We supply robotics kits to school teams and to dealers who resell them. For next season we need a competition starter robot kit: a driven robot that is loaded with balls by hand and throws them into a raised goal.

1. Volume: 3,000 kits a year.
2. Size: the robot must stay inside the competition's 457 mm cube at every setting. Mass is at most 9 kg with its battery.
3. Balls: hollow, 127 mm across, 75 g. The robot holds three and throws them one after another.
4. Throw: over a rim 1 m above the floor and 2 m ahead of the robot's front. Teams can set the steepness by hand over at least 20 degrees.
5. Driving: at least 1.2 m/s on foam tiles, turning on the spot, with 12 mm clear under the belly.
6. Power: the permitted 12 V, 3 Ah pack (114 x 91 x 23 mm, 570 g) behind a 20 A fuse. The pack changes without tools. One switch cuts everything.
7. Control: wireless, with software that teams write themselves.
8. Fit with parts that teams own: 15 mm slotted rail that traps M3 hexagon heads, M3 holes at 8 mm pitch, 5 mm hexagon shafts and 9 mm bearing seats.
9. Building: students put it together with hand tools. Anything that needs a press or a weld arrives finished.
10. Use: indoors and dry, with frequent knocks from other robots.
11. Cost: aim for 480 dollars ex works, electronics included.
12. Maker: a plastics and light-metal shop. Its sheet machines work solid sheet only, not twin-wall board, and its assembly crew is small.

# The design

**What the throw and the floor ask for**

The hardest demand is the throw. A ball that leaves 25 degrees off upright, about 0.4 m up, needs some 6 m/s to clear the rim, air drag left aside. The hardest limit on the drive is current: one 20 A fuse feeds everything. I expect a mass of about 7.5 kg, so 74 N on the wheels.

**One flywheel against a fixed ramp**

A sprung arm throws one ball and must then be wound again, which suits three balls badly. Two opposed flywheels would need a second motor that draws 8.5 A at stall, or a drive that joins them. I use one flywheel, with the ball rolling between it and a still ramp. The ball then travels at half the rim's speed. At 4,100 rpm the 90 mm wheels run at 19 m/s, so the ball can reach 9.6 m/s before slip.

The motor gives 6,000 rpm free and drives the shaft directly, without gears. Two wheels side by side have an inertia of about 1.5 x 10⁻⁴ kg m². At 4,100 rpm they store 14 J, against about 2 J for a rolling ball at 6 m/s.

The ramp bends round the flywheel's axis and keeps an even gap of 123 mm, which squeezes the ball by 4 mm. It is held only at its front and top, so how far it bends under the ball has to be worked out. That grip needs testing with worn balls.

**A lane on one side**

A central lane looks natural, but the flywheel's motor with its end housing is 84 mm long. The side rails' inner faces stand 306 mm apart. A central lane 138.5 mm wide with a rail on each side would leave 69 mm beside it, so the motor wouldn't fit in line. I put the lane against the far side rail. One inner rail closes it, and the near side takes the flywheel and feeder motors, battery and controller.

Four rubber cords slope from the near side rail to a low rail and roll the balls into the lane. A servo turns a bent stirrer above them. A right-angle gearmotor drives five small wheels on a hexagon shaft, two of them with flaps, which pass the balls to the ramp. It gives 125 rpm and 3.2 N m, far more than a 0.7 N ball needs; its hollow hexagon output lets the shaft pass straight through.

The flywheel's outer bearing sits close behind the wheels. With 0.15 kg on a 5 mm hexagon shaft, the stiffness is about 210 N/mm and the shaft whirls near 11,000 rpm. With the bearing out at the side rail that falls to about 7,500 rpm, too near the motor's free speed.

**Setting the steepness**

Two 120 mm arms pivot between slotted plates and carry a hood above the ramp. The hood stands on the ramp's end at 50 degrees, and an arm meets a stop screw at 75. Four nuts in the curved slots clamp it.

**Six wheels and two motors**

Four wheels with omni wheels in front would turn easily, but only one axle would resist a shove from the side. Six wheels give two gripping axles, 144 mm apart, behind the omni wheels. If they carry two thirds of the weight at a friction of 1, scrub takes about 50 N x 72 mm = 3.6 N m. The drives can give about 71 N at 185 mm, or 13 N m.

Each side has one motor on the rear axle and two chains to the others. Two planetary stages reduce 5.23 x 3.62 = 18.9 to 1. That gives 317 rpm, or 1.5 m/s free, and 1.6 N m at stall with 80 % efficient gears. At 1.2 m/s about 14 N is still left for drag.

- **Gear teeth:** at stall each second-stage tooth carries about 21 N. On a 5 mm face of module 0.5 that is some 17 MPa in the ring, so the ring can be moulded in glass-filled nylon. The small gears are alloy steel.
- **Chain:** the worst pull is 1.6 N m over 10.3 mm, or 156 N.
- **Axles:** half the robot's weight on one wheel, 18.6 mm from the middle of the web, bends the stainless shaft to about 53 MPa.

Each drive rail is two aluminium channels, 44 mm wide together, with the chains running between them. Acetal bearings turn in the 9 mm seats. Indoors and dry, they and the chains can run unsealed.

**Where moulds pay and where they don't**

The cost aim decides this. The flat angle bracket occurs 23 times in a robot, so 69,000 a year come from one mould. The brackets that join the frame's rails are glass-filled nylon. Six rail lengths share one extruded section. The same cast motor plate and output housing serve both drives and the flywheel.

Panels are large and differ from one another, so moulds would cost too much. They are 4 mm polypropylene, laser-cut and bent hot where needed. Twin-wall board would save about 0.7 kg, but the shop can't work it. The motor and switch brackets are laser-cut aluminium.

**Living with 20 A**

Three motors at 8.5 A and the feeder at 4.4 A could draw 30 A together. Each motor's 10 A plug bears its own share. The 20 A fuse and main switch don't bear the sum, and it leaves the 30 A supply plugs nothing for the electronics. The controller therefore measures each motor's current, and its software must hold the sum to 18 A. Both drives at stall take 17 A, so the flywheel slows during a shoving match.

A bought processor module gives the wireless link and runs the teams' software. The main switch sits ahead of the controller and cuts all power. The longer leads are tied to the frame, and none crosses a moving joint.

**Building it and changing the pack**

The crew presses the gearmotors and outer bearing together and welds the omni wheels. Students slide the screw heads into each rail before its ends are closed, build the two drive rails, and join them. Then come the uprights, ramp, low rail, flywheel and feeder, top rails, controller, hood and remaining panels. The price of trapped heads is that a forgotten screw means opening a rail's end.

The pack stands on two posts between two plates. Undo two straps and a plug, and it lifts out upward.

**Check against the brief**

- **457 mm cube:** met. It is 437 long and 420 wide, and 433 high with the hood at its steepest lean.
- **9 kg:** about 7.5 kg by estimate; to be weighed.
- **Three balls, one after another:** to be tested. The tightest place is between the pivot plates, where a screw's end clears the ball by 0.6 mm. A ball over 128.7 mm rubs on both sides, so the balls' tolerance must be asked for.
- **Throw:** to be tested. Rolling speed allows 9.6 m/s where about 6 is needed at 25 degrees off upright.
- **Steepness:** met for the hood, which turns through 25 degrees once its nuts are loosened with a spanner. How closely the ball follows it is to be tested. At 5 degrees off upright the rim takes about 12 m/s, so 20 usable degrees aren't shown: the stop must let the hood lean further, or the flywheel must hold some 5,000 rpm.
- **1.2 m/s:** to be tested on foam. By the motor figures 14 N is left for drag at that speed.
- **Turning on foam tiles:** to be tested.
- **12 mm clearance:** met, 15.5 mm under the lowest nuts.
- **Pack, fuse and switch:** met in layout. The fuse survives hard use only if the software keeps its limit.
- **Wireless control:** provided by the module; the software is still to be written and tested.
- **Fit with teams' parts:** met. The frame is built on those same sizes: 15 mm rail with 5.7 mm slots for 5.5 mm heads, holes 8 mm apart, 5 mm shafts and 9 mm seats.
- **Hand tools:** met for the students' share; building time is to be tested.
- **Indoor use:** suits the open chains and bearings. Knocks are to be tested.
- **3,000 a year and 480 dollars:** not costed; a priced parts list and the small crew's hours per kit are due before release. Shared moulds, one rail section, common gearbox castings and mould-free panels serve both.

design.py (build123d, millimetres) builds the pieces and their assembly, and ends with product, the parts list, where each made piece names the folder of its shop programs. Its other words: bodies: what moves as one, the first standing still; joins: how the copies of a body hold; joints: a tree, each at 0 in the pose drawn; stops: copies that meet at the end of a range; couples: gears, screws, belts and cables; rolls: how it runs on the floor; cables: drawn only; order: each copy with the way it comes from, and how far; show: about six seconds of the product at work; along: threaded on before the wire is fixed; yearly: how many are made in a year; spec: the ratings, loads, sizes and flows of such a product; drives: what moves each axis; tools: tool points with their payload. Part 1 of 3:

FILE: design.py
"""Ball-launching starter robot: six-wheel channel chassis, slotted-rail frame, hopper, feeder and flywheel."""
import math
from collections import defaultdict

from build123d import *


# ---- The building system
RAIL, RAIL_CORNER = 15, 1
HALF = RAIL / 2
SLOT, LIP, TRAP, TRAP_DEPTH = 3.3, 1.1, 5.7, 2.2  # the slot traps an M3 hexagon head (ISO 4017)
SLOT_FLOOR, SLOT_FLOOR_W = 2.6, 2.4
RAIL_BORE, LOBE_BORE, LOBE_AT = 2.5, 2.2, 5.2
RAIL_LENGTHS = (120, 165, 225, 265, 340, 420)
PITCH, HOLE, SEAT, M3, M3_CORE = 8, 3.2, 9, 3, 2.5
SHAFT, SHAFT_BORE, CORED_BORE = 5, 5.05, 5.1  # hexagon, across flats: bar, broached, moulded
SHAFT_LENGTHS, SHAFT_CHAMFER, LEAD_IN, MOUTH_D = (90, 140, 400), 0.4, 0.4, 6.5  # a bore for a shaft opens to its mouth at 45 degrees
PLATE, SHEET, PANEL = 3, 2, 4  # moulded brackets, aluminium brackets, plastic panels
DRAFT = 0.6
NUT_AF, NUT_H, PLAIN_NUT_H, HEAD_H = 5.5, 4, 2.4, 2

# ---- Brackets
ANGLE_LEG, ANGLE_GUSSET, RIB, RIB_H = 39.5, 7, 3, 0.8
STRAIGHT_L = 39
CORNER_LEG, CORNER_HOLES, GUSSET, GUSSET_SHORT = 29, (13, 21), 1.6, 4
LAP_WALL = 2.4
HOOD_BRACKET_H, HOOD_KEY, HOOD_KEYS = 18, (3.2, 1), ((-8, -2), (2, 4.5))  # keys that lie in the arm's slot on both sides of the screw
PIVOT_W, PIVOT_UP, PIVOT_ARC, PIVOT_CUT = 47, 16, 16, 14
PIVOT_STUDS, NUT_SEAT_D, NUT_SEAT = (-16, 0, 16), 9.4, 1  # shallow seats that take the nuts and their socket
MOTION_UP, MOTION_SEATS, MOTION_HOLES = 23, (0, 18, 36), (0, 24, 48)
MOTION_OUTLINE = [(-12, -HALF), (66, -HALF), (66, HALF), (46, 38), (-12, 38)]
PILLOW_L, PILLOW_UP, PILLOW_BOSS, PILLOW_HOLES = 40, 8, 13.5, (-15, 15)
BLOCK_W, BLOCK_WALL, BLOCK_BOSS, BLOCK_LIP, BLOCK_TOE, BLOCK_STUDS = 40, 2.5, 24, 2, 5, (-10, 10)
BEARING_D, BEARING_L, FLANGE_D, FLANGE_SHORT, FLANGE_LONG, END_PLAY = 8.8, 4, 12, 1.5, 9, 0.15
SPACER_D, SPACERS = 10, (3, 15)
COLLAR_D, COLLAR_BORE, COLLAR_L = 12, 5.9, 8

# ---- Chassis
CHANNEL_H, WEB, FLANGE = 45, 2, 4.7
CHANNEL_L, CROSS_L = 408, 248
CHANNEL_ROW, CHANNEL_SLOT, CHANNEL_FAN = 14, (11, 15), (8, 9.5)  # small holes, upright slots, 60 degree slots
CAP_W, CAP_H, CAP_T, CAP_SCREWS, CAP_THREAD, CAP_DRILL = 40, 35, 8, (-13, 0, 13), 8, 10.5
INNER = CROSS_L / 2
OUTER = INNER + CAP_W + 2 * WEB
WHEEL_R, WHEEL_W, WHEELBASE = 45, 15, 144
DECK, BELLY = WHEEL_R + CHANNEL_H / 2, WHEEL_R - CHANNEL_H / 2
CROSS_X, MID_X, REAR_X = -72.5, 49, CHANNEL_L / 2 + HALF
AXLE_END, REAR_AXLE_END = 203, 199.5
CHAIN_PITCH, CHAIN_H, CHAIN_OUTER_H, ROLLER_D, CHAIN_PIN = 6.35, 6, 5.2, 3.3, 2.3  # ANSI 25
CHAIN_LAYERS = (1.55, 2.4, 3.2, 3.9)  # half widths: rollers, inner plates, outer plates, pins
CHAIN_RUN, CHAIN_KNEES, CHAIN_DIPS = 23, (6, 2), (10.7, 6.4)  # pitches in a run; pitches and fall from each sprocket to its bushing
SPROCKET_TEETH, SPROCKET_R, SPROCKET_T, SPROCKET_HUB, SPROCKET_L = 10, 11.6, 2.8, 10.5, 15
SPROCKET_PITCH_R = CHAIN_PITCH / 2 / math.sin(math.pi / SPROCKET_TEETH)
BUSHING_D, BUSHING_BORE, BUSHING_L, STANDOFF_AF = 7.8, 5.4, 39, 4.5
TENSIONERS = ((32, 8, 60), (128, 8.5, 120))  # seat, radius and angle of a bushing in its slot, from the outer axle; the second is set
SPROCKET_TURN = 60  # the middle axle's sprockets sit one flat further round

# ---- Wheels
RIM_R, GRIP_W, GRID_HOLE, GRID_R = 40.5, 14, 3.1, 38
GRID = PITCH / math.sqrt(3)
TREAD_COUNT, TREAD_W, TREAD_L, TREAD_DEPTH = 36, 4.6, 6, 1.2
KEY_H, KEY_W = 1, 2  # the rib that keys a tread to its hub
TRACTION_W, TRACTION_RIM, TRACTION_HUB, SPOKES = 25, 2.5, (-10, 5), 6
SPOKE_W, SPOKE_RIB, SPOKE_H, SPOKE_FLOOR, DISC_R = 9, 2, 9, 2.5, 19
OMNI_ROLLERS, OMNI_AXIS_R, OMNI_ROLLER_L, OMNI_PIN, OMNI_PIN_L, OMNI_PLAY = 9, 38.3, 20, 2, 26, 0.4
OMNI_R, OMNI_H, OMNI_WEB, OMNI_RIM, OMNI_ROOT, OMNI_TURN = 43.3, 6, 2.5, 3, 0.8, 60
OMNI_GRID_R, OMNI_TUBE_R, OMNI_WELL_R, OMNI_DIMPLES_R = 16.2, 3, 20, 24.5
CORE_R, CORE_END_D, CORE_PROUD = 3, 4.5, 0.2  # a roller's hard core
WELD_R, WELD_W, WELD_H, WELD_TIGHT = 29.6, 1.2, 1, 0.4  # the halves' shear joint
WELD_LEAD, WELD_TRAP = 0.3, 0.4  # the tongue's tip finds the groove, and its flanks melt into the room under it
FEED_HUB_R, FEED_R, FEED_HOLES = 11, 15, 10
FLAP_R, FLAP_ROOT, FLAP_TIP = 22.5, 9, 4

# ---- Motor and planetary gearbox; z runs from the motor's face
MOTOR_D, MOTOR_L, MOTOR_CAP, MOTOR_PILOT, MOTOR_PILOT_L = 37, 57, 11, 13, 3
MOTOR_SHAFT, MOTOR_SHAFT_L, MOTOR_HOLES_R = 3.175, 10.3, 12.5  # 550-size motor face
MODULE, BACKLASH, RING, PLANETS = 0.5, 0.06, 55, 4
PINION, SUN = 13, 21
PLANET_1, PLANET_2 = (RING - PINION) // 2, (RING - SUN) // 2
RATIO_1, RATIO_2 = 1 + RING / PINION, 1 + RING / SUN
BOX_AF, BOX_CORNER, BOLT_R, MOUNT_R, MOUNT_ANGLES = 37.5, 4, 16.8, 14.5, (30, 150, 210, 330)
BOX_PLATE, STAGE, HOUSING, RING_NOTCH = 5, 10, 11, (3.5, 5, 0.6)
RING_W, RING_ROOM, GEAR_W, GEAR_PLAY = 5.5, 28.9, 5, 0.15
WASHER_D, WASHER_BORE, WASHER_T = 26.4, 12, 0.3
CARRIER_UP = WASHER_T + GEAR_W + 2 * GEAR_PLAY
PEG_D, PEG_H, CAP_SEAT, CAP_SEAT_D, BUTTON_SEAT = 2.4, 1.2, 5.5, 5.9, 3
PINION_L, PINION_BORE, SUN_L, SUN_STUB = 6, 3.16, 5.7, 6
CARRIER_D, CARRIER_T, PIN_D, PIN_L, PIN_IN, PRESS, RUN = 25, 4, 3, 8, 3.2, 0.02, 0.03
BALL_BORE, BALL_D, BALL_W, BALL_INNER, BALL_OUTER = 10, 19, 5, 12.9, 13.4  # bearing 6800
BALL_SEAT, JOURNAL_D = BALL_D - 0.01, BALL_BORE + 0.01  # M7 and m5
JOURNAL_L, LIP_BORE, NYLON_PRESS = 2 * BALL_W, 17, 0.08  # a lip stops the outer rings
BALL_LIP = HOUSING - JOURNAL_L
SHOULDER_D, NOSE_D, NOSE_L, SET_SCREW_BACK = 12.5, 9.8, 9, 3
COUPLING_SHOULDER, SOCKET_L, SOCKET_DRILL = 1.5, 7.5, 9.5
TOOTHED_L, TOOTHED_DRILL, TOOTHED_BORE, TOOTHED_PLAY = 6.5, 8, 5.6, 0.2  # the socket in which the flywheel's pinion floats
HAT_H, HAT_HALF, HAT_FOOT, HAT_W, HAT_HOLES, NOSE_HOLE = 14, 16, 30, 38, (24, 12), 16
BEND_R = 2

# ---- Upper frame
SIDE_Y, INNER_Y = OUTER - HALF, 7  # the lane between them passes a ball of 127
LOW_Y = INNER_Y - RAIL
FRONT_POST_X, MID_POST_X, FAR_POST_X, POST = -147.5, -1, 135, 225
SIDE_Z = DECK + POST + HALF
TOP_X, TOP_Z, SIDE_START, INNER_START = -27, SIDE_Z + RAIL, -199, -46
FRONT_X, FRONT_Z = FRONT_POST_X - RAIL, 204
LOW_Z = FRONT_Z - RAIL
CLAMP_Y, KEEPER_Y, ANCHOR_Y = (40, 130), (-18, 130), -78
PIVOT_X, PIVOT_Z, ARM_ANGLE, ARM_HEEL, ARM_REACH = 146, SIDE_Z + PIVOT_UP, 52, 4.5, 111
ARM_RANGE = (50, 75)  # at the first the hood stands upright on the ramp's end

PANEL_HOLE, TIE_HOLE, TIE_SPAN, NUT_ROOM = 3.4, 4, 16, 11
FRONT_W, FRONT_TOP, FRONT_CREASE, FRONT_CUT, FLAP_ANGLE, FLAP_L, CREASE_R = 340, 385, 261, 12, 35, 36, 4
RAMP_Y, RAMP_W, STRIP_W, STRIP_LEAD_IN = 84, 126, 38, (30, 12)
RAMP_TAB, RAMP_SLOPE, LINER_LEAD = FRONT_X - 5.5, 36, 92
LANE_GAP = 123  # a stiff ramp can't give way as a hanging sheet does, so it keeps one gap all round the flywheel
RAMP_R, RAMP_TOP, LINER_TOP = WHEEL_R + LANE_GAP + PANEL, 321, PIVOT_Z - 0.5
RAMP_SCREWS, TIE_ANGLES = (-18, 18), (5, 18, 72)
WING_L, WING_H, WING_TOP, WING_BACK = 70, 56, 10, 5  # a wing behind the low rail steers balls from the cords between the strips
HOOD_TOP, HOOD_LINER_TOP, HOOD_TIE, HOOD_W = 91, 30, 17.5, 135
SIDE_PANEL_X, SIDE_PANEL_Z = (-155, 6), (197, 243)
SIDE_SCREWS = [(MID_POST_X, 237), (FRONT_POST_X, 237), (FRONT_POST_X, 205)]  # all clear the ball
REAR_PANEL_Y, REAR_PANEL_Z, REAR_SCREWS_Z = (INNER_Y - HALF, 150), (175, 290), (185, 232, 280)
CORD_D, CORD_X, CORD_SKEW, GUARD_Y, GUARD_Z = 3, (-132, -108, -92, -75), 16, -164, 365
TIE_W, TIE_T, TIE_ROOM, TIE_TAIL, TIE_SAG = 2.5, 1, 5, 5, 0.16
POST_TIES, MID_TIES, TOP_TIES, LOW_TIE, SIDE_TIE = (142, 168, 252), (-27, 29), (-57, -148), 40, -81

# ---- Feeder, flywheel and agitator
GAME_BALL, GAME_BALL_KG = 127, 0.075  # the hopper holds three
FEED_X, FEED_Z = -32, SIDE_Z - HALF - PILLOW_UP
FEEDER_W, FEEDER_L, FEEDER_HEAD, FEEDER_T, FEEDER_CUT, FEEDER_ANGLE = 33, 69, 17, 35, 7, 61
FEEDER_FACE_D, FEEDER_FACE_T, FEEDER_PROUD, FEEDER_OUTPUT_D = 24, 6, 1.5, 9
FEEDER_SEAM, FEEDER_LUG = (0.5, 0.4), (12, 3, 9)
FEEDER_SCREWS, FEEDER_STUDS = (-60, 0, 60, 240), (21, 33)
FLY_X, FLY_Z = 30, SIDE_Z - MOTION_UP
FLY_STUDS, FLY_PLATE_R, FLY_PLATE_T = (-16, 16), 20.5, 3
FLY_BEARING_Y = RAMP_Y + WHEEL_W + COLLAR_L + SPACERS[1] + END_PLAY + FLANGE_SHORT  # close to the wheels, so the shaft whirls only above 10000 rpm
RAMP_FACE = FLY_X + RAMP_R
RAMP_BACK = RAMP_FACE + PANEL
BRIDGE_X = RAMP_BACK + HALF
SERVO_Y, SERVO_UP, SERVO_L, SERVO_W, SERVO_OFF = -12, 27, 40, 20, 10
SERVO_EARS, SERVO_HOLES, SERVO_EAR_T, SERVO_TOP, SERVO_BACK = 54, (24, 5), 2.5, 7.5, 26.5
SERVO_PLATE_W, SERVO_PLATE_H, SERVO_RIM, SERVO_PAD, SERVO_STUDS = 60, 41, 6.5, 4, (-24, -8, 8, 24)
SPLINE_D, SPLINE_UP, HORN_T, HORN_L, HORN_W, HORN_SPACER = 5.9, 5.4, 3, 32, 7, 10
STIR_LEG, STIR_ANGLE = 39.5, 120

# ---- Battery, controller and switch
HOLDER_X, HOLDER_Z, HOLDER_W, HOLDER_H = 123, LOW_Z - 36, 144, 104
HUB_HOLES, HOLDER_GAP = (64, 44), 25
HOLDER_POSTS = [(way * x, z) for way in (-1, 1) for x, z in ((HUB_HOLES[0], 20), (40, -HUB_HOLES[1]))]  # the battery stands on the lower two
BATTERY, STRAP_W, STRAP_T, STRAP_AT = (114, 91, 23), 16, 1.5, (-12, 12)
BATTERY_UP = (STANDOFF_AF + BATTERY[1]) / 2 - HUB_HOLES[1]
HUB_W, HUB_H, HUB_CORNER, HUB_WALL = 143, 103, 5, 2
HUB_SEAM, HUB_LEDGE, HUB_TOP, HUB_BOSS, HUB_DRAFT = 5, 18, 29.5, 6.4, 1
RECESS, RECESS_Z = (59, 39), 14  # the corners are sunk for the screws
CROWN_W, CROWN_Y, CROWN_EDGE, CROWN_CUT = 96, (-37.5, HUB_H / 2), 2, 4
BOARD_W, BOARD_H, BOARD_T, BOARD_CORNER = 135, 95, 1.6, 3
BOARD_Z, BOARD_POSTS = RECESS_Z - HUB_WALL - BOARD_T, [(-58, -22), (-58, 14), (-58, -4), (48, -22), (48, 8), (0, -38)]
MODULE_SIZE, MODULE_Y, MODULE_GAP, MODULE_HEADER, MODULE_HEADER_X = (80, 56), 21, 11, (26, 5), 10
MODULE_Z, MODULE_POSTS = BOARD_Z + BOARD_T + MODULE_GAP, [(-27, 37), (27, 37)]
PLATE_W, PLATE_H, PLATE_FACE, PLATE_EAR = 84, 21, HUB_H / 2 - 0.3, (3.5, 10, 1.2)  # its ears lie behind the cover's wall
PORT_DEPTH, PORT_PLAY = 10, 0.3
PORTS = [(-34, 11, 1.6, 0), (-18, 14, 4.6, 0), (0, 9, 3.3, 0), (0, 7.7, 3.9, 6.6), (16, 13, 5.7, 0), (33, 13, 5.7, 0)]  # micro SD, HDMI, USB-C, mini USB, two USB-A: x, width, height, drop
SOCKETS = {"Motor": (8.5, 7.9, 9.4), "Encoder": (4.5, 9.9, 6), "Power": (10.2, 5.2, 10), "Servo": (9, 3.9, 8.5)}  # JST VH, JST PH, XT30, 2.54 header
PLUGS = {"Motor": (10.5, 7.9, 7.1), "Encoder": (4.5, 9.8, 2), "Power": (10.2, 5.2, 7), "Servo": (7.6, 2.5, 7)}  # what stands over the socket; a latch lies toward -x
PLUG_IN, SOCKET_WALL, SOCKET_OFF, WINDOW_PLAY, POWER_PITCH = 5, 0.7, 0.55, 0.5, 5  # a JST socket's middle lies beside its pins
PORT_ROWS = (23, 5, -13, -31)
POWER_SOCKET, SERVO_HEADER, SERVO_PORTS, HEADER_PITCH = (-58, 32.5), (0, -43), 6, 2.54
MOTOR_SOCKETS = [(-62.5, y) for y in PORT_ROWS]
ENCODER_SOCKETS = [(-53, y) for y in PORT_ROWS]
SENSOR_COLUMNS, SENSOR_ROWS = (54, 63), (13, 2, -9, -20, -31)
SENSOR_SOCKETS = [(x, y) for x in SENSOR_COLUMNS for y in SENSOR_ROWS]
LAMP, BUTTON, LAMP_WINDOW = (62, 33), (62, 25), 4
SWITCH_Y, SWITCH_UP, SWITCH_CUT, SWITCH_STUDS = -90, 18, (19.2, 12.9), (-52, -68)
SWITCH_FOOT, SWITCH_WEB, SWITCH_H, SWITCH_LOW = (-44, -125), (-76, -104), 30, 10
SWITCH_DEPTH, SWITCH_TAGS, FUSE_HOLDER, PLUG_PAIR = 17, 3.5, (12, 10, 28), (10.2, 5.2, 20)

EX, EY, EZ = Vector(1, 0, 0), Vector(0, 1, 0), Vector(0, 0, 1)
FOOT = (Align.CENTER, Align.CENTER, Align.MIN)


def polar(r, angle):
    return r * math.cos(math.radians(angle)), r * math.sin(math.radians(angle))


def slope(height):
    """What a drafted wall loses over its height."""
    return height * math.tan(math.radians(DRAFT))


def both_ways(a, b):
    return [(i * a, k * b) for i in (-1, 1) for k in (-1, 1)]


def hexagon(across_flats):
    with BuildSketch(mode=Mode.PRIVATE) as sketch:
        RegularPolygon(across_flats / 2, 6, major_radius=False)
    return sketch.sketch


def half_section(points):
    """A closed outline of (radius, z) points, ready to revolve about z."""
    return Plane.XZ * Face(Wire.make_polygon([(r, z, 0) for r, z in points]))


def shaft_bore():
    return Solid.extrude(hexagon(SHAFT_BORE).face().moved(Pos(0, 0, -50)), (0, 0, 100))


def lead_in(z, way, d=MOUTH_D):
    """The chamfer at a bore's mouth on the plane z; way is the side on which the open air lies."""
    return Solid.make_cone(d / 2, d / 2 - 1, 1, Plane((0, 0, z), z_dir=EZ * -way))


def cored_bore(low, high, waist=0):
    """The hexagon bore of a moulding, drafted both ways from its waist and chamfered at the mouths that lie off it."""
    with BuildPart(mode=Mode.PRIVATE) as bore:
        extrude(Pos(0, 0, waist) * hexagon(CORED_BORE), RAIL, both=True, taper=-DRAFT)
        add([lead_in(z, way) for z, way in ((low, -1), (high, 1)) if z != waist])
    return bore.part


def rod(a, b, d):
    a, b = Vector(a), Vector(b)
    return Solid.make_cylinder(d / 2, (b - a).length, Plane(a, z_dir=b - a))


# ================================================================ Rails, channels and shafts
def rail_section():
    trap = HALF - LIP
    side = [(SLOT / 2, HALF + 1), (SLOT / 2, trap), (TRAP / 2, trap), (TRAP / 2, trap - TRAP_DEPTH), (SLOT_FLOOR_W / 2, SLOT_FLOOR)]
    with BuildSketch(mode=Mode.PRIVATE) as section:
        RectangleRounded(RAIL, RAIL, RAIL_CORNER)
        with PolarLocations(0, 4):
            Polygon(*[(-x, y) for x, y in side], *side[::-1], align=None, mode=Mode.SUBTRACT)
        Circle(RAIL_BORE / 2, mode=Mode.SUBTRACT)
        with Locations(*both_ways(LOBE_AT, LOBE_AT)):
            Circle(LOBE_BORE / 2, mode=Mode.SUBTRACT)
    return section.sketch


def make_rail(length):
    with BuildPart() as rail:
        extrude(rail_section(), length, dir=EZ)
    return rail.part


def channel_section():
    """Across the channel: x from the web's outer face, y up."""
    with BuildSketch(mode=Mode.PRIVATE) as section:
        Rectangle(RAIL, CHANNEL_H, align=(Align.MIN, Align.CENTER))
        with Locations((WEB, 0)):
            Rectangle(RAIL, CHANNEL_H - 2 * FLANGE, align=(Align.MIN, Align.CENTER), mode=Mode.SUBTRACT)
        with Locations(*[(HALF, way * CHANNEL_H / 2) for way in (-1, 1)]):
            Rectangle(SLOT, 3 * LIP, mode=Mode.SUBTRACT)
        with Locations(*[(HALF, way * (CHANNEL_H / 2 - LIP - TRAP_DEPTH / 2)) for way in (-1, 1)]):
            Rectangle(TRAP, TRAP_DEPTH, mode=Mode.SUBTRACT)
    return section.sketch


def channel_pattern(length):
    """Where the bearing seats lie along a channel, and the rows of small holes between them."""
    count = int(length // (2 * PITCH))
    return [(2 * k + 1 - count) * PITCH for k in range(count)], [(2 * k - count) * PITCH for k in range(count + 1)]


def make_channel(length):
    seats, rows = channel_pattern(length)
    with BuildPart() as channel:
        extrude(Plane.YZ * channel_section(), length / 2, both=True)
        with BuildSketch(Plane.XZ):
            with Locations(*[(x, 0) for x in seats]):
                Circle(SEAT / 2)
            with Locations(*[(x, 0) for x in rows], *[(x, way * CHANNEL_ROW) for x in seats for way in (-1, 1)]):
                Circle(HOLE / 2)
            with Locations(*[Pos(x, 0) * Rot(0, 0, a) * Pos(sum(CHANNEL_FAN) / 2, 0) for x in seats for a in (60, 120, 240, 300)]):
                SlotCenterToCenter(CHANNEL_FAN[1] - CHANNEL_FAN[0], HOLE)
            with Locations(*[(x, way * sum(CHANNEL_SLOT) / 2) for x in rows for way in (-1, 1)]):
                SlotCenterToCenter(CHANNEL_SLOT[1] - CHANNEL_SLOT[0], HOLE, rotation=90)
        extrude(amount=-WEB, mode=Mode.SUBTRACT)
    return channel.part


CAP_FACE_HOLES = [polar(PITCH, 30 + 60 * k) for k in range(6)] + [(0, way * CHANNEL_ROW) for way in (-1, 1)]


def make_end_cap():
    with BuildPart() as cap:
        Box(CAP_W, CAP_H, CAP_T)
        Hole(SEAT / 2)
        with Locations(*CAP_FACE_HOLES):
            Hole(HOLE / 2)
        with Locations(*[Plane((way * CAP_W / 2, y, 0), z_dir=EX * way) for way in (-1, 1) for y in CAP_SCREWS]):
            CounterBoreHole(M3_CORE / 2, M3 / 2, CAP_THREAD, CAP_DRILL)
    return cap.part


def make_shaft(length):
    r, end = SHAFT / math.sqrt(3) + 0.1, SHAFT / 2 - SHAFT_CHAMFER
    with BuildPart() as shaft:
        extrude(hexagon(SHAFT), length)
        revolve(half_section([(0, 0), (end, 0), (r, r - end), (r, length - r + end), (end, length), (0, length)]), mode=Mode.INTERSECT)
    return shaft.part


def make_collar():
    with BuildPart() as collar:
        Cylinder(COLLAR_D / 2, COLLAR_L, align=FOOT)
        chamfer(collar.edges().filter_by(GeomType.CIRCLE), 0.4)
        Hole(COLLAR_BORE / 2)
        add([lead_in(0, -1), lead_in(COLLAR_L, 1), rod((0, 0, COLLAR_L / 2), (0, COLLAR_D, COLLAR_L / 2), M3)], mode=Mode.SUBTRACT)
    return collar.part


def make_bearing(flange):
    """Acetal bearing that turns with its shaft in a 9 mm seat; the flange stands on z = 0."""
    r, big = BEARING_D / 2, FLANGE_D / 2
    with BuildPart() as bearing:
        revolve(half_section([(0, -BEARING_L), (r - 0.4, -BEARING_L), (r, 0.4 - BEARING_L), (r, 0), (big, 0), (big - slope(flange), flange), (0, flange)]))
        add(cored_bore(-BEARING_L, flange), mode=Mode.SUBTRACT)
    return bearing.part


def make_bearing_insert():
    """It fits the hexagon shaft to a 6800 bearing, and is pressed into that; the flange stands on z = 0."""
    r, big = (BALL_BORE + NYLON_PRESS) / 2, SHOULDER_D / 2
    with BuildPart() as insert:
        revolve(half_section([(0, -BALL_W), (r - LEAD_IN, -BALL_W), (r, LEAD_IN - BALL_W), (r, 0), (big, 0), (big, FLANGE_SHORT), (0, FLANGE_SHORT)]))
        add(cored_bore(-BALL_W, FLANGE_SHORT), mode=Mode.SUBTRACT)
    return insert.part


def make_spacer(length):
    with BuildPart() as spacer:
        end = SPACER_D / 2 - slope(length / 2)
        revolve(half_section([(0, 0), (end, 0), (SPACER_D / 2, length / 2), (end, length), (0, length)]))
        add(cored_bore(0, length, length / 2), mode=Mode.SUBTRACT)
    return spacer.part


def make_sprocket():
    seat = ROLLER_D / 2 + 0.08
    hub, end = SPROCKET_HUB / 2, SPROCKET_L / 2
    with BuildPart() as sprocket:
        with BuildSketch():
            Circle(SPROCKET_R)
            with PolarLocations(SPROCKET_PITCH_R, SPROCKET_TEETH, 90):
                Circle(seat, mode=Mode.SUBTRACT)
                Polygon(polar(seat, -115), (2, -seat - 1.1), (2, seat + 1.1), polar(seat, 115), align=None, mode=Mode.SUBTRACT)
        extrude(amount=SPROCKET_T / 2, both=True)
        revolve(half_section([(0, -end), (hub - slope(end), -end), (hub, 0), (hub - slope(end), end), (0, end)]))
        add(cored_bore(-end, end), mode=Mode.SUBTRACT)
    return sprocket.part


def make_bushing():
    with BuildPart() as bushing:
        Cylinder(BUSHING_D / 2, BUSHING_L, align=FOOT)
        Hole(BUSHING_BORE / 2)
    return bushing.part


# ================================================================ Moulded brackets; each lies on its rail at z = 0
def make_angle_bracket():
    g = HALF + ANGLE_GUSSET
    with BuildPart() as bracket:
        with BuildSketch() as outline:
            Polygon((-HALF, -HALF), (ANGLE_LEG, -HALF), (ANGLE_LEG, HALF), (g, HALF), (HALF, g), (HALF, ANGLE_LEG), (-HALF, ANGLE_LEG), align=None)
            fillet([v for v in outline.vertices() if g not in (round(v.X, 1), round(v.Y, 1))], 1.5)
        extrude(amount=PLATE)
        with Locations(*[(k * PITCH, 0) for k in range(5)], *[(0, k * PITCH) for k in range(1, 5)]):
            Hole(HOLE / 2)
        with Locations((ANGLE_LEG - RIB / 2 - 1, 0, -RIB_H), (0, ANGLE_LEG - RIB / 2 - 1, -RIB_H)):
            Box(RIB, RIB, RIB_H, align=FOOT)  # ribs that locate in the slots
    return bracket.part


def make_straight_bracket():
    with BuildPart() as bracket:
        with BuildSketch():
            RectangleRounded(STRAIGHT_L, RAIL, 1.5)
            with GridLocations(PITCH, 0, 5, 1):
                Circle(HOLE / 2, mode=Mode.SUBTRACT)
        extrude(amount=PLATE)
    return bracket.part


def make_corner_bracket(height=CORNER_LEG, holes=CORNER_HOLES, floor=PLATE):
    """One leg along x on z = 0, the other up z on x = 0, and a gusset at each side."""
    with BuildPart() as bracket:
        with BuildSketch(Plane.XZ):
            Polygon((0, 0), (CORNER_LEG, 0), (CORNER_LEG, floor), (CORNER_LEG - GUSSET_SHORT, floor), (PLATE, height - GUSSET_SHORT),
                    (PLATE - slope(GUSSET_SHORT), height), (0, height), align=None)
        extrude(amount=HALF, both=True)
        with BuildSketch():
            Rectangle(3 * CORNER_LEG, RAIL)
        extrude(amount=height, taper=DRAFT, mode=Mode.INTERSECT)
        with BuildSketch(Plane.XY.offset(floor)):
            with Locations((PLATE, 0)):
                Rectangle(CORNER_LEG, RAIL - 2 * GUSSET, align=(Align.MIN, Align.CENTER))
        extrude(amount=height, taper=-DRAFT, mode=Mode.SUBTRACT)
        with Locations(*[(x, 0) for x in CORNER_HOLES]):
            Hole(HOLE / 2)
        add([rod((0, 0, z), (PLATE, 0, z), HOLE) for z in holes], mode=Mode.SUBTRACT)
    return bracket.part


def make_lap_bracket():
    return make_corner_bracket(RAIL, (HALF,), LAP_WALL)


HOOD_FACE = RAMP_FACE - PIVOT_X
HOOD_STUD, HOOD_UP = (a - b for a, b in zip(polar(ARM_REACH, ARM_RANGE[0]), (HOOD_FACE + PANEL, 0)))


def make_hood_bracket(hand):
    """A lap bracket that is keyed into the slot of a slanting arm; hand is 1 on the left arm and -1 on the right."""
    slot = Plane((0, 0, HOOD_STUD), x_dir=Vector(0, *polar(1, 90 - hand * ARM_RANGE[0])), z_dir=-EX)
    with BuildPart() as bracket:
        add(make_corner_bracket(HOOD_BRACKET_H, (HOOD_STUD,), LAP_WALL))
        for start, end in HOOD_KEYS:
            with Locations(slot.location * Pos((start + end) / 2, 0, -0.3)):
                Box(end - start, HOOD_KEY[0], HOOD_KEY[1] + 0.3, align=FOOT)
    return bracket.part


def make_pivot_plate():
    w, top = PIVOT_W / 2, PIVOT_UP + PIVOT_W / 2
    with BuildPart() as plate:
        with BuildSketch() as outline:
            Polygon((-w, -HALF), (w, -HALF), (w, top - PIVOT_CUT), (w - PIVOT_CUT, top), (PIVOT_CUT - w, top), (-w, top - PIVOT_CUT), align=None)
            fillet(outline.vertices(), 1.5)
            with Locations((0, PIVOT_UP), *[(k * PITCH, 0) for k in range(-2, 3)]):
                Circle(HOLE / 2, mode=Mode.SUBTRACT)
            SlotArc(Edge.make_circle(PIVOT_ARC, Plane((0, PIVOT_UP, 0)), 0, 180), HOLE, mode=Mode.SUBTRACT)
        extrude(amount=PLATE)
        with BuildSketch(Plane((0, PIVOT_UP, PLATE))):  # a shallow arch round the pivot
            SlotArc(Edge.make_circle(PITCH, Plane.XY, 0, 180), HOLE)
        extrude(amount=-0.6, mode=Mode.SUBTRACT)
        with Locations((0, PIVOT_UP, PLATE), *[(x, 0, PLATE) for x in PIVOT_STUDS]):
            Hole(NUT_SEAT_D / 2, NUT_SEAT)
    return plate.part


def make_motion_bracket():
    with BuildPart() as bracket:
        with BuildSketch() as outline:
            Polygon(*MOTION_OUTLINE, align=None)
            fillet(outline.vertices(), 2)
            with Locations(*[(x, 0) for x in range(0, MOTION_HOLES[-1] + 1, PITCH)]):
                Circle(HOLE / 2, mode=Mode.SUBTRACT)
            with Locations(*[(x, MOTION_UP) for x in MOTION_SEATS]):
                Circle(SEAT / 2, mode=Mode.SUBTRACT)
                with PolarLocations(PITCH, 6, 30):
                    Circle(HOLE / 2, mode=Mode.SUBTRACT)
        extrude(amount=PLATE)
    return bracket.part


def make_pillow_block():
    r = PILLOW_BOSS / 2
    with BuildPart() as block:
        with BuildSketch(Plane.XZ):
            Rectangle(PILLOW_L, PLATE, align=(Align.CENTER, Align.MIN))
            Polygon((-r - 0.2, 0), (r + 0.2, 0), (r, PILLOW_UP), (-r, PILLOW_UP), align=None)
            with Locations((0, PILLOW_UP)):
                Circle(r)
        extrude(amount=HALF, both=True)
        with BuildSketch(Plane.XZ):
            with Locations((0, PILLOW_UP)):
                Circle(SEAT / 2)
        extrude(amount=HALF, both=True, taper=-DRAFT, mode=Mode.SUBTRACT)
        with BuildSketch():
            Rectangle(2 * PILLOW_L, RAIL)
        extrude(amount=2 * PILLOW_UP, taper=DRAFT, mode=Mode.INTERSECT)
        with Locations(*[(x, 0) for x in PILLOW_HOLES]):
            Hole(HOLE / 2)
    return block.part


BLOCK_UP, BLOCK_MOUTH = MOTION_UP - HALF, SIDE_Y - FLY_BEARING_Y + LEAD_IN
BLOCK_BACK = BLOCK_MOUTH - LEAD_IN - BALL_W - BLOCK_LIP
BLOCK_FRONT = BLOCK_BACK + PLATE


def make_bearing_block(seat=BALL_D - NYLON_PRESS):
    """Its foot reaches from the side rail along y, and its end wall carries the flywheel's outer ball bearing."""
    axis = lambda y: Plane((0, y, BLOCK_UP), x_dir=EX, z_dir=EY)
    with BuildPart() as block:
        with BuildSketch(Plane.YZ):
            Polygon((-HALF, 0), (BLOCK_FRONT, 0), (BLOCK_FRONT, BLOCK_UP), (BLOCK_BACK - RAIL, BLOCK_UP), (slope(BLOCK_TOE) - HALF, BLOCK_TOE), align=None)
        extrude(amount=BLOCK_W / 2, both=True)
        with BuildSketch():
            Rectangle(BLOCK_W, 4 * BLOCK_MOUTH)
        extrude(amount=BLOCK_UP, taper=DRAFT, mode=Mode.INTERSECT)
        with BuildSketch(axis(BLOCK_BACK)):
            Circle(BLOCK_BOSS / 2)
        extrude(amount=BLOCK_MOUTH - BLOCK_BACK, taper=DRAFT)
        with BuildSketch(Plane((0, BLOCK_BACK, PLATE))):
            RectangleRounded(BLOCK_W - 2 * BLOCK_WALL, 2 * BLOCK_MOUTH, 1, align=(Align.CENTER, Align.MAX))
        extrude(amount=2 * BLOCK_UP, taper=-DRAFT, mode=Mode.SUBTRACT)
        with Locations(axis(BLOCK_MOUTH)):
            CounterBoreHole(LIP_BORE / 2, seat / 2, BALL_W + LEAD_IN, BLOCK_MOUTH - BLOCK_BACK)
        add(axis(BLOCK_MOUTH).location * lead_in(0, 1, BALL_D + 2 * LEAD_IN), mode=Mode.SUBTRACT)
        with Locations(*[(x, 0) for x in BLOCK_STUDS]):
            Hole(HOLE / 2)
    return block.part


def make_servo_bracket():
    """Its face is z = 0; the rim and the pads for the servo's ears stand behind it."""
    low = HALF + 0.5
    with BuildPart() as bracket:
        with BuildSketch():
            with Locations((0, -HALF)):
                RectangleRounded(SERVO_PLATE_W, SERVO_PLATE_H + HALF, 1.5, align=(Align.CENTER, Align.MIN))
        extrude(amount=PLATE)
        with BuildSketch(Plane.XY.offset(PLATE)):
            with Locations((0, low)):
                Rectangle(SERVO_PLATE_W - 0.4, SERVO_PLATE_H - low - 0.6, align=(Align.CENTER, Align.MIN))
        extrude(amount=SERVO_RIM, taper=DRAFT)
        with BuildSketch(Plane.XY.offset(PLATE)):
            with Locations((0, low + 2)):
                Rectangle(SERVO_PLATE_W - 4.4, SERVO_PLATE_H - low - 4.6, align=(Align.CENTER, Align.MIN))
        extrude(amount=SERVO_RIM, taper=-DRAFT, mode=Mode.SUBTRACT)
        ears = [(x, SERVO_UP + y, PLATE) for x, y in both_ways(*SERVO_HOLES)]
        with Locations(*ears):
            Cone(3, 2.8, SERVO_PAD, align=FOOT)
        with Locations(*ears, *[(x, 0) for x in SERVO_STUDS]):
            Hole(HOLE / 2)
        with Locations((0, SERVO_UP, 0)):
            Box(SERVO_L + 0.6, SERVO_W + 0.6, PLATE, align=FOOT, mode=Mode.SUBTRACT)
    return bracket.part


def make_stirrer_bracket():
    """Two legs at 120 degrees; the first runs along x."""
    turned = lambda x, y: tuple(Vector(x, y).rotate(Axis.Z, STIR_ANGLE))[:2]
    knee = HALF / math.tan(math.radians(STIR_ANGLE / 2))
    with BuildPart() as bracket:
        with BuildSketch() as outline:
            Polygon((-knee, -HALF), (STIR_LEG, -HALF), (STIR_LEG, HALF), (knee, HALF), turned(STIR_LEG, -HALF), turned(STIR_LEG, HALF), align=None)
            fillet(outline.vertices(), 1.5)
            with Locations((0, 0), *[polar(k * PITCH, a) for k in range(1, 5) for a in (0, STIR_ANGLE)]):
                Circle(HOLE / 2, mode=Mode.SUBTRACT)
        extrude(amount=PLATE)
    return bracket.part


def make_battery_plate():
    x, y = HUB_HOLES
    edge = [(k, way * y) for k in range(-x, x + 1, PITCH) for way in (-1, 1)] + [(way * x, k) for k in range(PITCH - y, y, PITCH) for way in (-1, 1)]
    with BuildPart() as plate:
        with BuildSketch():
            RectangleRounded(HOLDER_W, HOLDER_H, 4)
            with Locations(*edge):
                Circle(HOLE / 2, mode=Mode.SUBTRACT)
            with Locations(*both_ways(BATTERY[0] / 2 + STRAP_T / 2, STRAP_AT[1])):
                RectangleRounded(STRAP_T + 1, STRAP_W + 1.5, 0.5, mode=Mode.SUBTRACT)  # strap slots
            with GridLocations(34, 36, 3, 2):
                RectangleRounded(26, 28, 4, mode=Mode.SUBTRACT)  # windows
        extrude(amount=PLATE)
        with Locations(*[(a, b, PLATE) for a, b in HOLDER_POSTS]):
            CounterSinkHole(HOLE / 2, 3.4, counter_sink_angle=90)
    return plate.part


# ================================================================ Wheels; the axle is z
def hole_grid(reach):
    """The triangular grid of screw holes in a wheel's face."""
    n = int(reach / GRID) + 4
    spots = [((i + k / 2) * GRID, k * GRID * math.sqrt(3) / 2) for i in range(-2 * n, 2 * n) for k in range(-n, n + 1)]
    return [p for p in spots if 1.5 * GRID < math.hypot(*p) < reach]


def keyed_rim(r, width):
    """The face that a tread is moulded onto, from its lower edge to its upper."""
    half = [(r - 2 * slope(width / 2), width / 2), (r, KEY_W / 2), (r + KEY_H, KEY_W / 2 - 0.3)]
    return [(x, -z) for x, z in half] + half[::-1]


def tread_section(inner, outer, width, edge=0.8):
    crown = [(outer - slope(width / 2) - edge, width / 2), (outer - slope(width / 2), width / 2 - edge)]
    return half_section(keyed_rim(inner, width)[::-1] + [(x, -z) for x, z in crown] + [(outer, 0)] + crown[::-1])


def make_grip_hub():
    with BuildPart() as hub:
        revolve(half_section([(0, -GRIP_W / 2), *keyed_rim(RIM_R, GRIP_W), (0, GRIP_W / 2)]))
        Cylinder(SPACER_D / 2, WHEEL_W)
        with BuildSketch():
            with Locations(*hole_grid(GRID_R)):
                Circle(GRID_HOLE / 2)
            with PolarLocations(GRID, 6):
                Circle(0.6)  # cores round the hexagon
        extrude(amount=WHEEL_W, both=True, mode=Mode.SUBTRACT)
        add(cored_bore(-WHEEL_W / 2, WHEEL_W / 2), mode=Mode.SUBTRACT)
    return hub.part


def make_grip_tread():
    with BuildPart() as tread:
        revolve(tread_section(RIM_R, WHEEL_R, GRIP_W))
        with BuildPart(mode=Mode.PRIVATE) as notch:
            with BuildSketch(Plane.YZ.offset(WHEEL_R - TREAD_DEPTH)):
                Polygon((0, GRIP_W / 2 - TREAD_L), (TREAD_W / 2, GRIP_W / 2 + 0.1), (-TREAD_W / 2, GRIP_W / 2 + 0.1), align=None)
            extrude(amount=2 * TREAD_DEPTH)
        add([Rot(0, 0, 180 / TREAD_COUNT * k) * Rot(180 * k, 0, 0) * notch.part for k in range(2 * TREAD_COUNT)], mode=Mode.SUBTRACT)
    return tread.part


def make_traction_hub():
    inside, w = RIM_R - TRACTION_RIM, TRACTION_W / 2
    low, high = TRACTION_HUB
    bolts = [polar(PITCH, 30 + 60 * k) for k in range(SPOKES)] + [polar(2 * PITCH, 30 * k) for k in range(2 * SPOKES)]
    with BuildPart() as hub:
        revolve(half_section([(inside, 0), (inside + slope(w), -w), *keyed_rim(RIM_R, TRACTION_W), (inside + slope(w), w)]))
        revolve(half_section([(0, low), (SPACER_D / 2 - slope(-low), low), (SPACER_D / 2, 0), (SPACER_D / 2 - slope(high), high), (0, high)]))
        Cylinder(DISC_R, SPOKE_FLOOR)
        with PolarLocations((inside + 1) / 2, SPOKES):
            Box(inside + 1, SPOKE_W - SPOKE_RIB, SPOKE_FLOOR)
        with BuildPart(mode=Mode.PRIVATE) as rib:
            with BuildSketch(Plane.YZ.offset(PITCH - 1)):
                edge = SPOKE_RIB / 2 - slope(SPOKE_H)
                Polygon((SPOKE_RIB / 2, 0), (edge, SPOKE_H / 2), (-edge, SPOKE_H / 2), (-SPOKE_RIB / 2, 0), (-edge, -SPOKE_H / 2), (edge, -SPOKE_H / 2), align=None)
            extrude(amount=inside - PITCH + 1.8)
        add([Rot(0, 0, 60 * k) * Pos(0, way * (SPOKE_W - SPOKE_RIB) / 2) * rib.part for k in range(SPOKES) for way in (-1, 1)])
        with Locations(*bolts[:SPOKES], *bolts[SPOKES::2]):
            Cone(3, 2.8, SPOKE_H / 2 - 0.5, align=FOOT)
        with Locations(*bolts):
            Hole(HOLE / 2)
        add(cored_bore(low, high), mode=Mode.SUBTRACT)
    return hub.part


def make_traction_tread():
    with BuildPart() as tread:
        revolve(tread_section(RIM_R, WHEEL_R, TRACTION_W))
    return tread.part


def weld_bead(width, height, way):
    """Half a ring on the omni wheel's parting face: the tongue (way 1) hangs under it toward +y, the groove (-1) lies over it toward -y."""
    with BuildPart(mode=Mode.PRIVATE) as bead:
        with BuildSketch():
            SlotArc(Edge.make_circle(WELD_R, Plane.XY, 93 - 90 * way, 267 - 90 * way), width)
        extrude(amount=height, dir=EZ * -way)
        if way > 0:
            chamfer(bead.edges().group_by(Axis.Z)[0], WELD_LEAD)
    return bead.part


def omni_hollows():
    """What the parting face is hollowed for: the roller pins and the other half's tongue."""
    pin = rod((OMNI_AXIS_R, -OMNI_PIN_L / 2 - 0.1, 0), (OMNI_AXIS_R, OMNI_PIN_L / 2 + 0.1, 0), OMNI_PIN)
    return [*[Rot(0, 0, 360 / OMNI_ROLLERS * k) * pin for k in range(OMNI_ROLLERS)], weld_bead(WELD_W, WELD_H + WELD_TRAP, -1)]


def make_omni_half():
    """Two of these, face to face at z = 0, trap the roller pins; a roller lies on +x. Pockets and rim follow the rollers' bellies."""
    belly, well, holes = WHEEL_R + OMNI_PLAY, OMNI_WEB - 0.6, hole_grid(OMNI_GRID_R)
    with BuildSketch(mode=Mode.PRIVATE) as pocket:
        with Locations((OMNI_AXIS_R, 0)):
            Rectangle(RAIL, OMNI_ROLLER_L + 2 * OMNI_PLAY + CORE_PROUD)
        with Locations((2 * OMNI_AXIS_R, 0)):
            Circle(belly, mode=Mode.INTERSECT)
        fillet(pocket.vertices().group_by(Axis.X)[0], OMNI_ROOT)
    with BuildPart() as half:
        revolve(half_section([(0, 0), (OMNI_R, 0), (OMNI_R, 2), (OMNI_R - 0.6, OMNI_H - 2), (OMNI_R - 2.6, OMNI_H), (0, OMNI_H)]))
        with BuildSketch(), PolarLocations(0, OMNI_ROLLERS):
            add(pocket.sketch)
        extrude(amount=OMNI_H, taper=-DRAFT, mode=Mode.SUBTRACT)
        with BuildSketch(Plane.XY.offset(OMNI_WEB)) as dish:
            Circle(OMNI_AXIS_R)
            with PolarLocations(2 * OMNI_AXIS_R, OMNI_ROLLERS):
                Circle(belly + OMNI_RIM, mode=Mode.SUBTRACT)
            fillet(dish.vertices(), OMNI_ROOT)
            with PolarLocations(OMNI_R - 3.6, OMNI_ROLLERS, 180 / OMNI_ROLLERS):
                Polygon((-2.8, 0), (1.2, -1.9), (1.2, 1.9), align=None)
        extrude(amount=OMNI_H, taper=-2, mode=Mode.SUBTRACT)
        with Locations((0, 0, well)):
            Cylinder(OMNI_WELL_R, OMNI_H, align=FOOT, mode=Mode.SUBTRACT)
            with PolarLocations(OMNI_DIMPLES_R, 3):
                Cylinder(1, OMNI_H, align=FOOT, mode=Mode.SUBTRACT)
            Cylinder(3 * GRID - OMNI_TUBE_R / 2, WHEEL_W / 2 - well, align=FOOT)
            with Locations(*[p for p in holes if math.hypot(*p) > 2.5 * GRID]):  # the hub is a cluster of tubes
                Cone(OMNI_TUBE_R, OMNI_TUBE_R - 0.1, WHEEL_W / 2 - well, align=FOOT)
        with Locations(*holes):
            Hole(GRID_HOLE / 2)
        with PolarLocations(GRID, 6):
            Hole(0.6)  # cores round the hexagon
        add(weld_bead(WELD_W + WELD_TIGHT, WELD_H, 1))
        add([*omni_hollows(), cored_bore(0, WHEEL_W / 2)], mode=Mode.SUBTRACT)
    return half.part


def make_roller_core():
    """It runs on the pin, and its ends keep the rubber off the pocket's walls."""
    with BuildPart() as core:
        revolve(half_section([(0, -OMNI_ROLLER_L / 2), *keyed_rim(CORE_R, OMNI_ROLLER_L), (0, OMNI_ROLLER_L / 2)]))
        Cylinder(CORE_END_D / 2, OMNI_ROLLER_L + 2 * CORE_PROUD)
        end, waist = OMNI_ROLLER_L / 2 + CORE_PROUD, OMNI_PIN / 2 + 0.05
        revolve(half_section([(0, -end), (waist + 0.1, -end), (waist, 0), (waist + 0.1, end), (0, end)]), mode=Mode.SUBTRACT)  # drafted toward both ends
    return core.part


def make_omni_roller():
    end = OMNI_ROLLER_L / 2
    tip = math.sqrt(WHEEL_R**2 - end**2) - OMNI_AXIS_R
    with BuildPart() as roller:
        with BuildSketch(Plane.XZ):
            with BuildLine():
                ThreePointArc((tip, -end), (WHEEL_R - OMNI_AXIS_R, 0), (tip, end))
                Polyline((tip, end), *keyed_rim(CORE_R, OMNI_ROLLER_L)[::-1], (tip, -end))
            make_face()
        revolve(axis=Axis.Z)
    return roller.part


def make_feed_hub():
    with BuildPart() as hub:
        revolve(half_section([(0, -WHEEL_W / 2), *keyed_rim(FEED_HUB_R, WHEEL_W), (0, WHEEL_W / 2)]))
        with PolarLocations(PITCH, FEED_HOLES):
            Hole(GRID_HOLE / 2)
        add(cored_bore(-WHEEL_W / 2, WHEEL_W / 2), mode=Mode.SUBTRACT)
    return hub.part


def make_feed_tread():
    with BuildPart() as tread:
        revolve(tread_section(FEED_HUB_R, FEED_R, WHEEL_W))
    return tread.part


def make_flap_tread():
    with BuildPart() as tread:
        with BuildSketch() as outline:
            Circle(FEED_R)
            Rectangle(2 * FLAP_R, FLAP_TIP)
            fillet([v for v in outline.vertices() if abs(v.X) < FEED_R], FLAP_ROOT)
        extrude(amount=WHEEL_W / 2, both=True)
        revolve(half_section([(0, -WHEEL_W / 2), *keyed_rim(FEED_HUB_R, WHEEL_W), (0, WHEEL_W / 2)]), mode=Mode.SUBTRACT)
    return tread.part


# ================================================================ Planetary gearbox
def gear_face(teeth, tip, root, thicker):
    """Involute teeth of 20 degrees, one of them on +x; tip and root in modules from the pitch circle."""
    pitch = MODULE * teeth / 2
    base = pitch * math.cos(math.radians(20))
    involute = lambda r: math.tan(a := math.acos(min(base / r, 1))) - a
    half = lambda r: math.degrees(math.pi / 2 / teeth + thicker / 2 / pitch + involute(pitch) - involute(r))
    low, high = pitch - root * MODULE, pitch + tip * MODULE
    start = max(low, base)
    radii = [low] * (low < base) + [start, (2 * start + high) / 3, high]
    edges, step = [], 360 / teeth
    for k in range(teeth):
        up, down = ([polar(r, k * step + way * half(r)) for r in radii] for way in (-1, 1))
        edges += [Edge.make_three_point_arc(*flank[-3:]) for flank in (up, down)]
        edges += [Edge.make_line(*flank[:2]) for flank in (up, down) if low < base]
        edges += [Edge.make_line(up[-1], down[-1]), Edge.make_line(down[0], polar(low, (k + 1) * step - half(low)))]
    return Face(Wire(edges))


def spur(teeth):
    return gear_face(teeth, 1, 1.25, -BACKLASH)


def make_gear(teeth, width, bore):
    with BuildPart() as gear:
        extrude(spur(teeth), width, dir=EZ)
        Hole(bore / 2)
    return gear.part


def make_pinion():
    return make_gear(PINION, PINION_L, PINION_BORE)


def make_planet(teeth):
    return make_gear(teeth, GEAR_W, PIN_D + RUN)


def make_sun():
    r, stub = (SUN_STUB + PRESS) / 2, CARRIER_T - 0.1
    with BuildPart() as sun:
        extrude(spur(SUN), SUN_L, dir=EZ)
        revolve(half_section([(0, -stub), (r - 0.3, -stub), (r, 0.3 - stub), (r, 0), (0, 0)]))
    return sun.part


def planet_pins(sun):
    return [polar(MODULE * (sun + RING) / 4, 360 / PLANETS * k) for k in range(PLANETS)]


def make_carrier():
    with BuildPart() as carrier:
        Cylinder(CARRIER_D / 2, CARRIER_T, align=FOOT)
        Hole(SUN_STUB / 2)
        with Locations(*planet_pins(PINION)):
            Hole((PIN_D - PRESS) / 2)
    return carrier.part


def journal(z):
    """Shoulder, bearing seat and nose of an output, from z on."""
    r, nose, end = JOURNAL_D / 2, NOSE_D / 2, z + JOURNAL_L + NOSE_L
    return [(SHOULDER_D / 2, z), (r, z), (r, z + JOURNAL_L), (nose, z + JOURNAL_L + 0.4), (nose, end - 0.4), (nose - 0.4, end)]


OUTPUT_SHOULDER = STAGE - CARRIER_UP + BALL_LIP
OUTPUT_PROFILE = [(CARRIER_D / 2, 0), (CARRIER_D / 2, CARRIER_T), (SHOULDER_D / 2, CARRIER_T), *journal(OUTPUT_SHOULDER)]

COUPLING_PROFILE = [(SHOULDER_D / 2, 0), *journal(COUPLING_SHOULDER)]
OUTPUT_L, COUPLING_L = OUTPUT_PROFILE[-1][1], COUPLING_PROFILE[-1][1]


def make_output_carrier():
    z = OUTPUT_L - SET_SCREW_BACK
    with BuildPart() as carrier:
        revolve(half_section([(0, 0), *OUTPUT_PROFILE, (0, OUTPUT_L)]))
        with Locations(*planet_pins(SUN)):
            Hole((PIN_D - PRESS) / 2)
        add([shaft_bore(), lead_in(OUTPUT_L, 1), rod((0, 0, z), (0, NOSE_D, z), M3)], mode=Mode.SUBTRACT)
    return carrier.part


def toothed_socket():
    return gear_face(PINION, 1.3, 0.95, TOOTHED_PLAY)


def make_coupling():
    """The motor's pinion floats in the toothed socket at z = 0; the flywheel's shaft goes into the nose."""
    z = COUPLING_L - SET_SCREW_BACK
    with BuildPart() as coupling:
        revolve(half_section([(0, 0), *COUPLING_PROFILE, (0, COUPLING_L)]))
        with Locations((0, 0, COUPLING_L)):
            Hole(SHAFT / 2, SOCKET_DRILL)
        extrude(Pos(0, 0, COUPLING_L) * hexagon(SHAFT_BORE), -SOCKET_L, mode=Mode.SUBTRACT)
        Cylinder(TOOTHED_BORE / 2, TOOTHED_DRILL, align=FOOT, mode=Mode.SUBTRACT)
        extrude(toothed_socket(), TOOTHED_L, dir=EZ, mode=Mode.SUBTRACT)
        add([lead_in(0, -1, MOUTH_D + 1), lead_in(COUPLING_L, 1), rod((0, 0, z), (0, NOSE_D, z), M3)], mode=Mode.SUBTRACT)
    return coupling.part


def make_thrust_washer():
    """The planets run on it; the ring's teeth centre it."""
    return make_sleeve(WASHER_D, WASHER_BORE, WASHER_T)


BOLTS = [polar(BOLT_R, 60 * k) for k in range(6)]
PEGS = [(0, -BOLT_R), (0, BOLT_R)]
MOUNTS = [polar(MOUNT_R, a) for a in MOUNT_ANGLES]
MOTOR_HOLES = [polar(MOTOR_HOLES_R, a) for a in (30, 210)]


def box_outline():
    with BuildSketch(mode=Mode.PRIVATE) as outline:
        add(hexagon(BOX_AF))
        fillet(outline.vertices(), BOX_CORNER)
    return outline.sketch


def make_motor_plate(cast=False):
    with BuildPart() as plate:
        extrude(box_outline(), BOX_PLATE, taper=2)
        Cone(MOTOR_PILOT / 2 + 0.03, MOTOR_PILOT / 2 + 0.25, BOX_PLATE, align=FOOT, mode=Mode.SUBTRACT)
        with Locations(*[(x, y, BUTTON_SEAT) for x, y in MOTOR_HOLES]):
            Cone(3, 3.1, BOX_PLATE - BUTTON_SEAT, align=FOOT, mode=Mode.SUBTRACT)
        with Locations(*[(x, y, BOX_PLATE) for x, y in PEGS]):
            Hole(PEG_D / 2 + 0.05, PEG_H + 0.2)
        if not cast:
            with Locations(*MOTOR_HOLES):
                Hole(HOLE / 2)
            with Locations(*BOLTS):
                Hole(M3 / 2)
    return plate.part


def make_ring_gear():
    with BuildPart() as ring:
        extrude(box_outline(), STAGE, taper=DRAFT)
        extrude(gear_face(RING, 1.25, 0.8, BACKLASH), RING_W, dir=EZ, mode=Mode.SUBTRACT)
        with Locations((0, 0, RING_W)):
            Cone(RING_ROOM / 2, RING_ROOM / 2 + slope(STAGE - RING_W), STAGE - RING_W, align=FOOT, mode=Mode.SUBTRACT)
        with Locations(*BOLTS):
            Cone(GRID_HOLE / 2, GRID_HOLE / 2 + slope(STAGE), STAGE, align=FOOT, mode=Mode.SUBTRACT)
        with Locations(*[(x, y, STAGE) for x, y in PEGS]):
            Hole(PEG_D / 2 + 0.05, PEG_H + 0.2)
        with Locations(*[(x, y, -PEG_H) for x, y in PEGS]):
            Cylinder(PEG_D / 2, PEG_H, align=FOOT)
        wide, long, deep = RING_NOTCH
        with PolarLocations(BOX_AF / 2, 3, 30), Locations((0, -wide, STAGE), (0, wide, STAGE)):
            Box(2 * deep, wide, long, mode=Mode.SUBTRACT)
    return ring.part


def make_output_housing(cast=False):
    with BuildPart() as housing:
        extrude(box_outline(), HOUSING, taper=1)
        with Locations(*[(x, y, -PEG_H) for x, y in PEGS]):
            Cylinder(PEG_D / 2, PEG_H, align=FOOT)
        with Locations(*[(x, y, CAP_SEAT) for x, y in BOLTS]):
            Cone(CAP_SEAT_D / 2, CAP_SEAT_D / 2 + 0.15, HOUSING - CAP_SEAT, align=FOOT, mode=Mode.SUBTRACT)
        with Locations((0, MOUNT_R, 2), (0, -MOUNT_R, 2)):
            Cone(2, 2.4, HOUSING - 2, align=FOOT, mode=Mode.SUBTRACT)  # cored pockets
        Hole(LIP_BORE / 2)
        if cast:
            with Locations((0, 0, BALL_LIP + 0.3)):
                Cone(BALL_D / 2 - 0.6, BALL_D / 2 - 0.3, JOURNAL_L - 0.3, align=FOOT, mode=Mode.SUBTRACT)
        else:
            with Locations((0, 0, HOUSING)):
                Hole(BALL_SEAT / 2, JOURNAL_L)
            add(lead_in(HOUSING, 1, BALL_SEAT + 2 * LEAD_IN), mode=Mode.SUBTRACT)
            with Locations(*BOLTS):
                Hole(HOLE / 2)
            with Locations(*MOUNTS):
                Hole(M3 / 2)
    return housing.part


# ================================================================ Sheet: a run is a start, a heading and legs, each a length or (radius, angle)
def follow(run, inward=0):
    """The edges of a run's face, or of the line that lies so far to its right, in the plane (x, z)."""
    (x, z), heading, legs = run
    here, edges = Vector(x, z) + Vector(polar(inward, heading - 90)), []
    for leg in legs:
        if isinstance(leg, tuple):
            way = math.copysign(1, leg[1])
            r = leg[0] + way * inward
            centre = here + Vector(polar(r, heading + way * 90))
            arc = [centre + Vector(polar(r, heading - way * 90 + leg[1] * f)) for f in (0, 0.5, 1)]
            edges.append(Edge.make_three_point_arc(*arc))
            here, heading = arc[-1], heading + leg[1]
        else:
            edges.append(Edge.make_line(here, here := here + Vector(polar(leg, heading))))
    return edges


def formed(run, thickness):
    """The section of a sheet that follows a run."""
    face, back = follow(run), follow(run, thickness)
    return Plane.XZ * Face(Wire([*face, *back, Edge.make_line(face[0] @ 0, back[0] @ 0), Edge.make_line(face[-1] @ 1, back[-1] @ 1)]))


HAT_TOE, HAT_WALL, HAT_TOP = HAT_FOOT - HAT_HALF - BEND_R, HAT_H - 2 * (BEND_R + SHEET), 2 * (HAT_HALF - BEND_R - SHEET)
HAT_RUN = ((-HAT_FOOT, SHEET), 0, [HAT_TOE, (BEND_R, 90), HAT_WALL, (BEND_R + SHEET, -90), HAT_TOP, (BEND_R + SHEET, -90), HAT_WALL, (BEND_R, 90), HAT_TOE])


def make_drive_bracket():
    with BuildPart() as bracket:
        extrude(formed(HAT_RUN, SHEET), HAT_W / 2, both=True)
        Hole(NOSE_HOLE / 2)
        with Locations(*[(y, x) for x, y in MOUNTS], *both_ways(*HAT_HOLES)):
            Hole(PANEL_HOLE / 2)
    return bracket.part


def make_flywheel_bracket():
    with BuildPart() as bracket:
        with BuildSketch() as outline:
            Circle(FLY_PLATE_R)
            Rectangle(2 * FLY_PLATE_R, MOTION_UP + HALF, align=(Align.CENTER, Align.MIN))
            fillet(outline.vertices().group_by(Axis.Y)[-1], 2)
            Circle(NOSE_HOLE / 2, mode=Mode.SUBTRACT)
            with Locations(*MOUNTS, *[(x, MOTION_UP) for x in FLY_STUDS]):
                Circle(PANEL_HOLE / 2, mode=Mode.SUBTRACT)
        extrude(amount=FLY_PLATE_T)
    return bracket.part


def make_feeder_bracket():
    up, r = SIDE_Z - FEED_Z, FEEDER_FACE_D / 2 + 1
    with BuildPart() as bracket:
        with BuildSketch() as outline:
            Polygon((-r, -r), (r, -r), (FEEDER_STUDS[1] + 6, up - HALF), (FEEDER_STUDS[1] + 6, up + HALF), (-r, up + HALF), align=None)
            fillet(outline.vertices(), 3)
            Circle(SEAT / 2 - 0.5, mode=Mode.SUBTRACT)
            with Locations(*[polar(PITCH, a - FEEDER_ANGLE) for a in FEEDER_SCREWS], *[(x, up) for x in FEEDER_STUDS]):
                Circle(PANEL_HOLE / 2, mode=Mode.SUBTRACT)
        extrude(amount=SHEET)
    return bracket.part


SWITCH_RUN = ((-HALF, SHEET), 0, [RAIL - BEND_R, (BEND_R, 90), SWITCH_H - BEND_R - SHEET])
SWITCH_OUTLINE = [(SWITCH_FOOT[1], 0), (SWITCH_FOOT[0], 0), (SWITCH_FOOT[0], SWITCH_LOW), (SWITCH_WEB[0] + 2, SWITCH_LOW),
                  (SWITCH_WEB[0], SWITCH_H), (SWITCH_WEB[1], SWITCH_H), (SWITCH_FOOT[1], SWITCH_LOW - 4)]


def make_switch_bracket():
    """Its foot lies on the rail, about x = 0; the outline of its web is given as (y, z)."""
    with BuildPart() as bracket:
        extrude(formed(SWITCH_RUN, SHEET), OUTER, both=True)
        with BuildSketch(Plane.YZ):
            Polygon(*SWITCH_OUTLINE, align=None)
            with Locations((SWITCH_Y, SWITCH_UP)):
                Rectangle(*SWITCH_CUT, mode=Mode.SUBTRACT)
        extrude(amount=RAIL, both=True, mode=Mode.INTERSECT)
        with Locations(*[(0, y) for y in SWITCH_STUDS]):
            Hole(PANEL_HOLE / 2)
    return bracket.part


FRONT_RUN = ((SIDE_START, FRONT_TOP), -90, [FRONT_TOP - FRONT_CREASE, (CREASE_R, 90 - FLAP_ANGLE), FLAP_L])
FRONT_HOLES = [(way * SIDE_Y, SIDE_Z + HALF + z) for way in (-1, 1) for z in CORNER_HOLES]


def make_front_panel():
    with BuildPart() as panel:
        extrude(formed(FRONT_RUN, PANEL), FRONT_W / 2, both=True)
        chamfer(panel.edges().filter_by(Axis.X).group_by(Axis.Z)[-1], FRONT_CUT)
        with Locations(*[Plane((SIDE_START, y, z), z_dir=EX) for y, z in FRONT_HOLES]):
            Hole(PANEL_HOLE / 2, PANEL)
        with Locations(Plane((SIDE_START, GUARD_Y, GUARD_Z), z_dir=EX)):
            Hole(TIE_HOLE / 2, PANEL)
    return panel.part
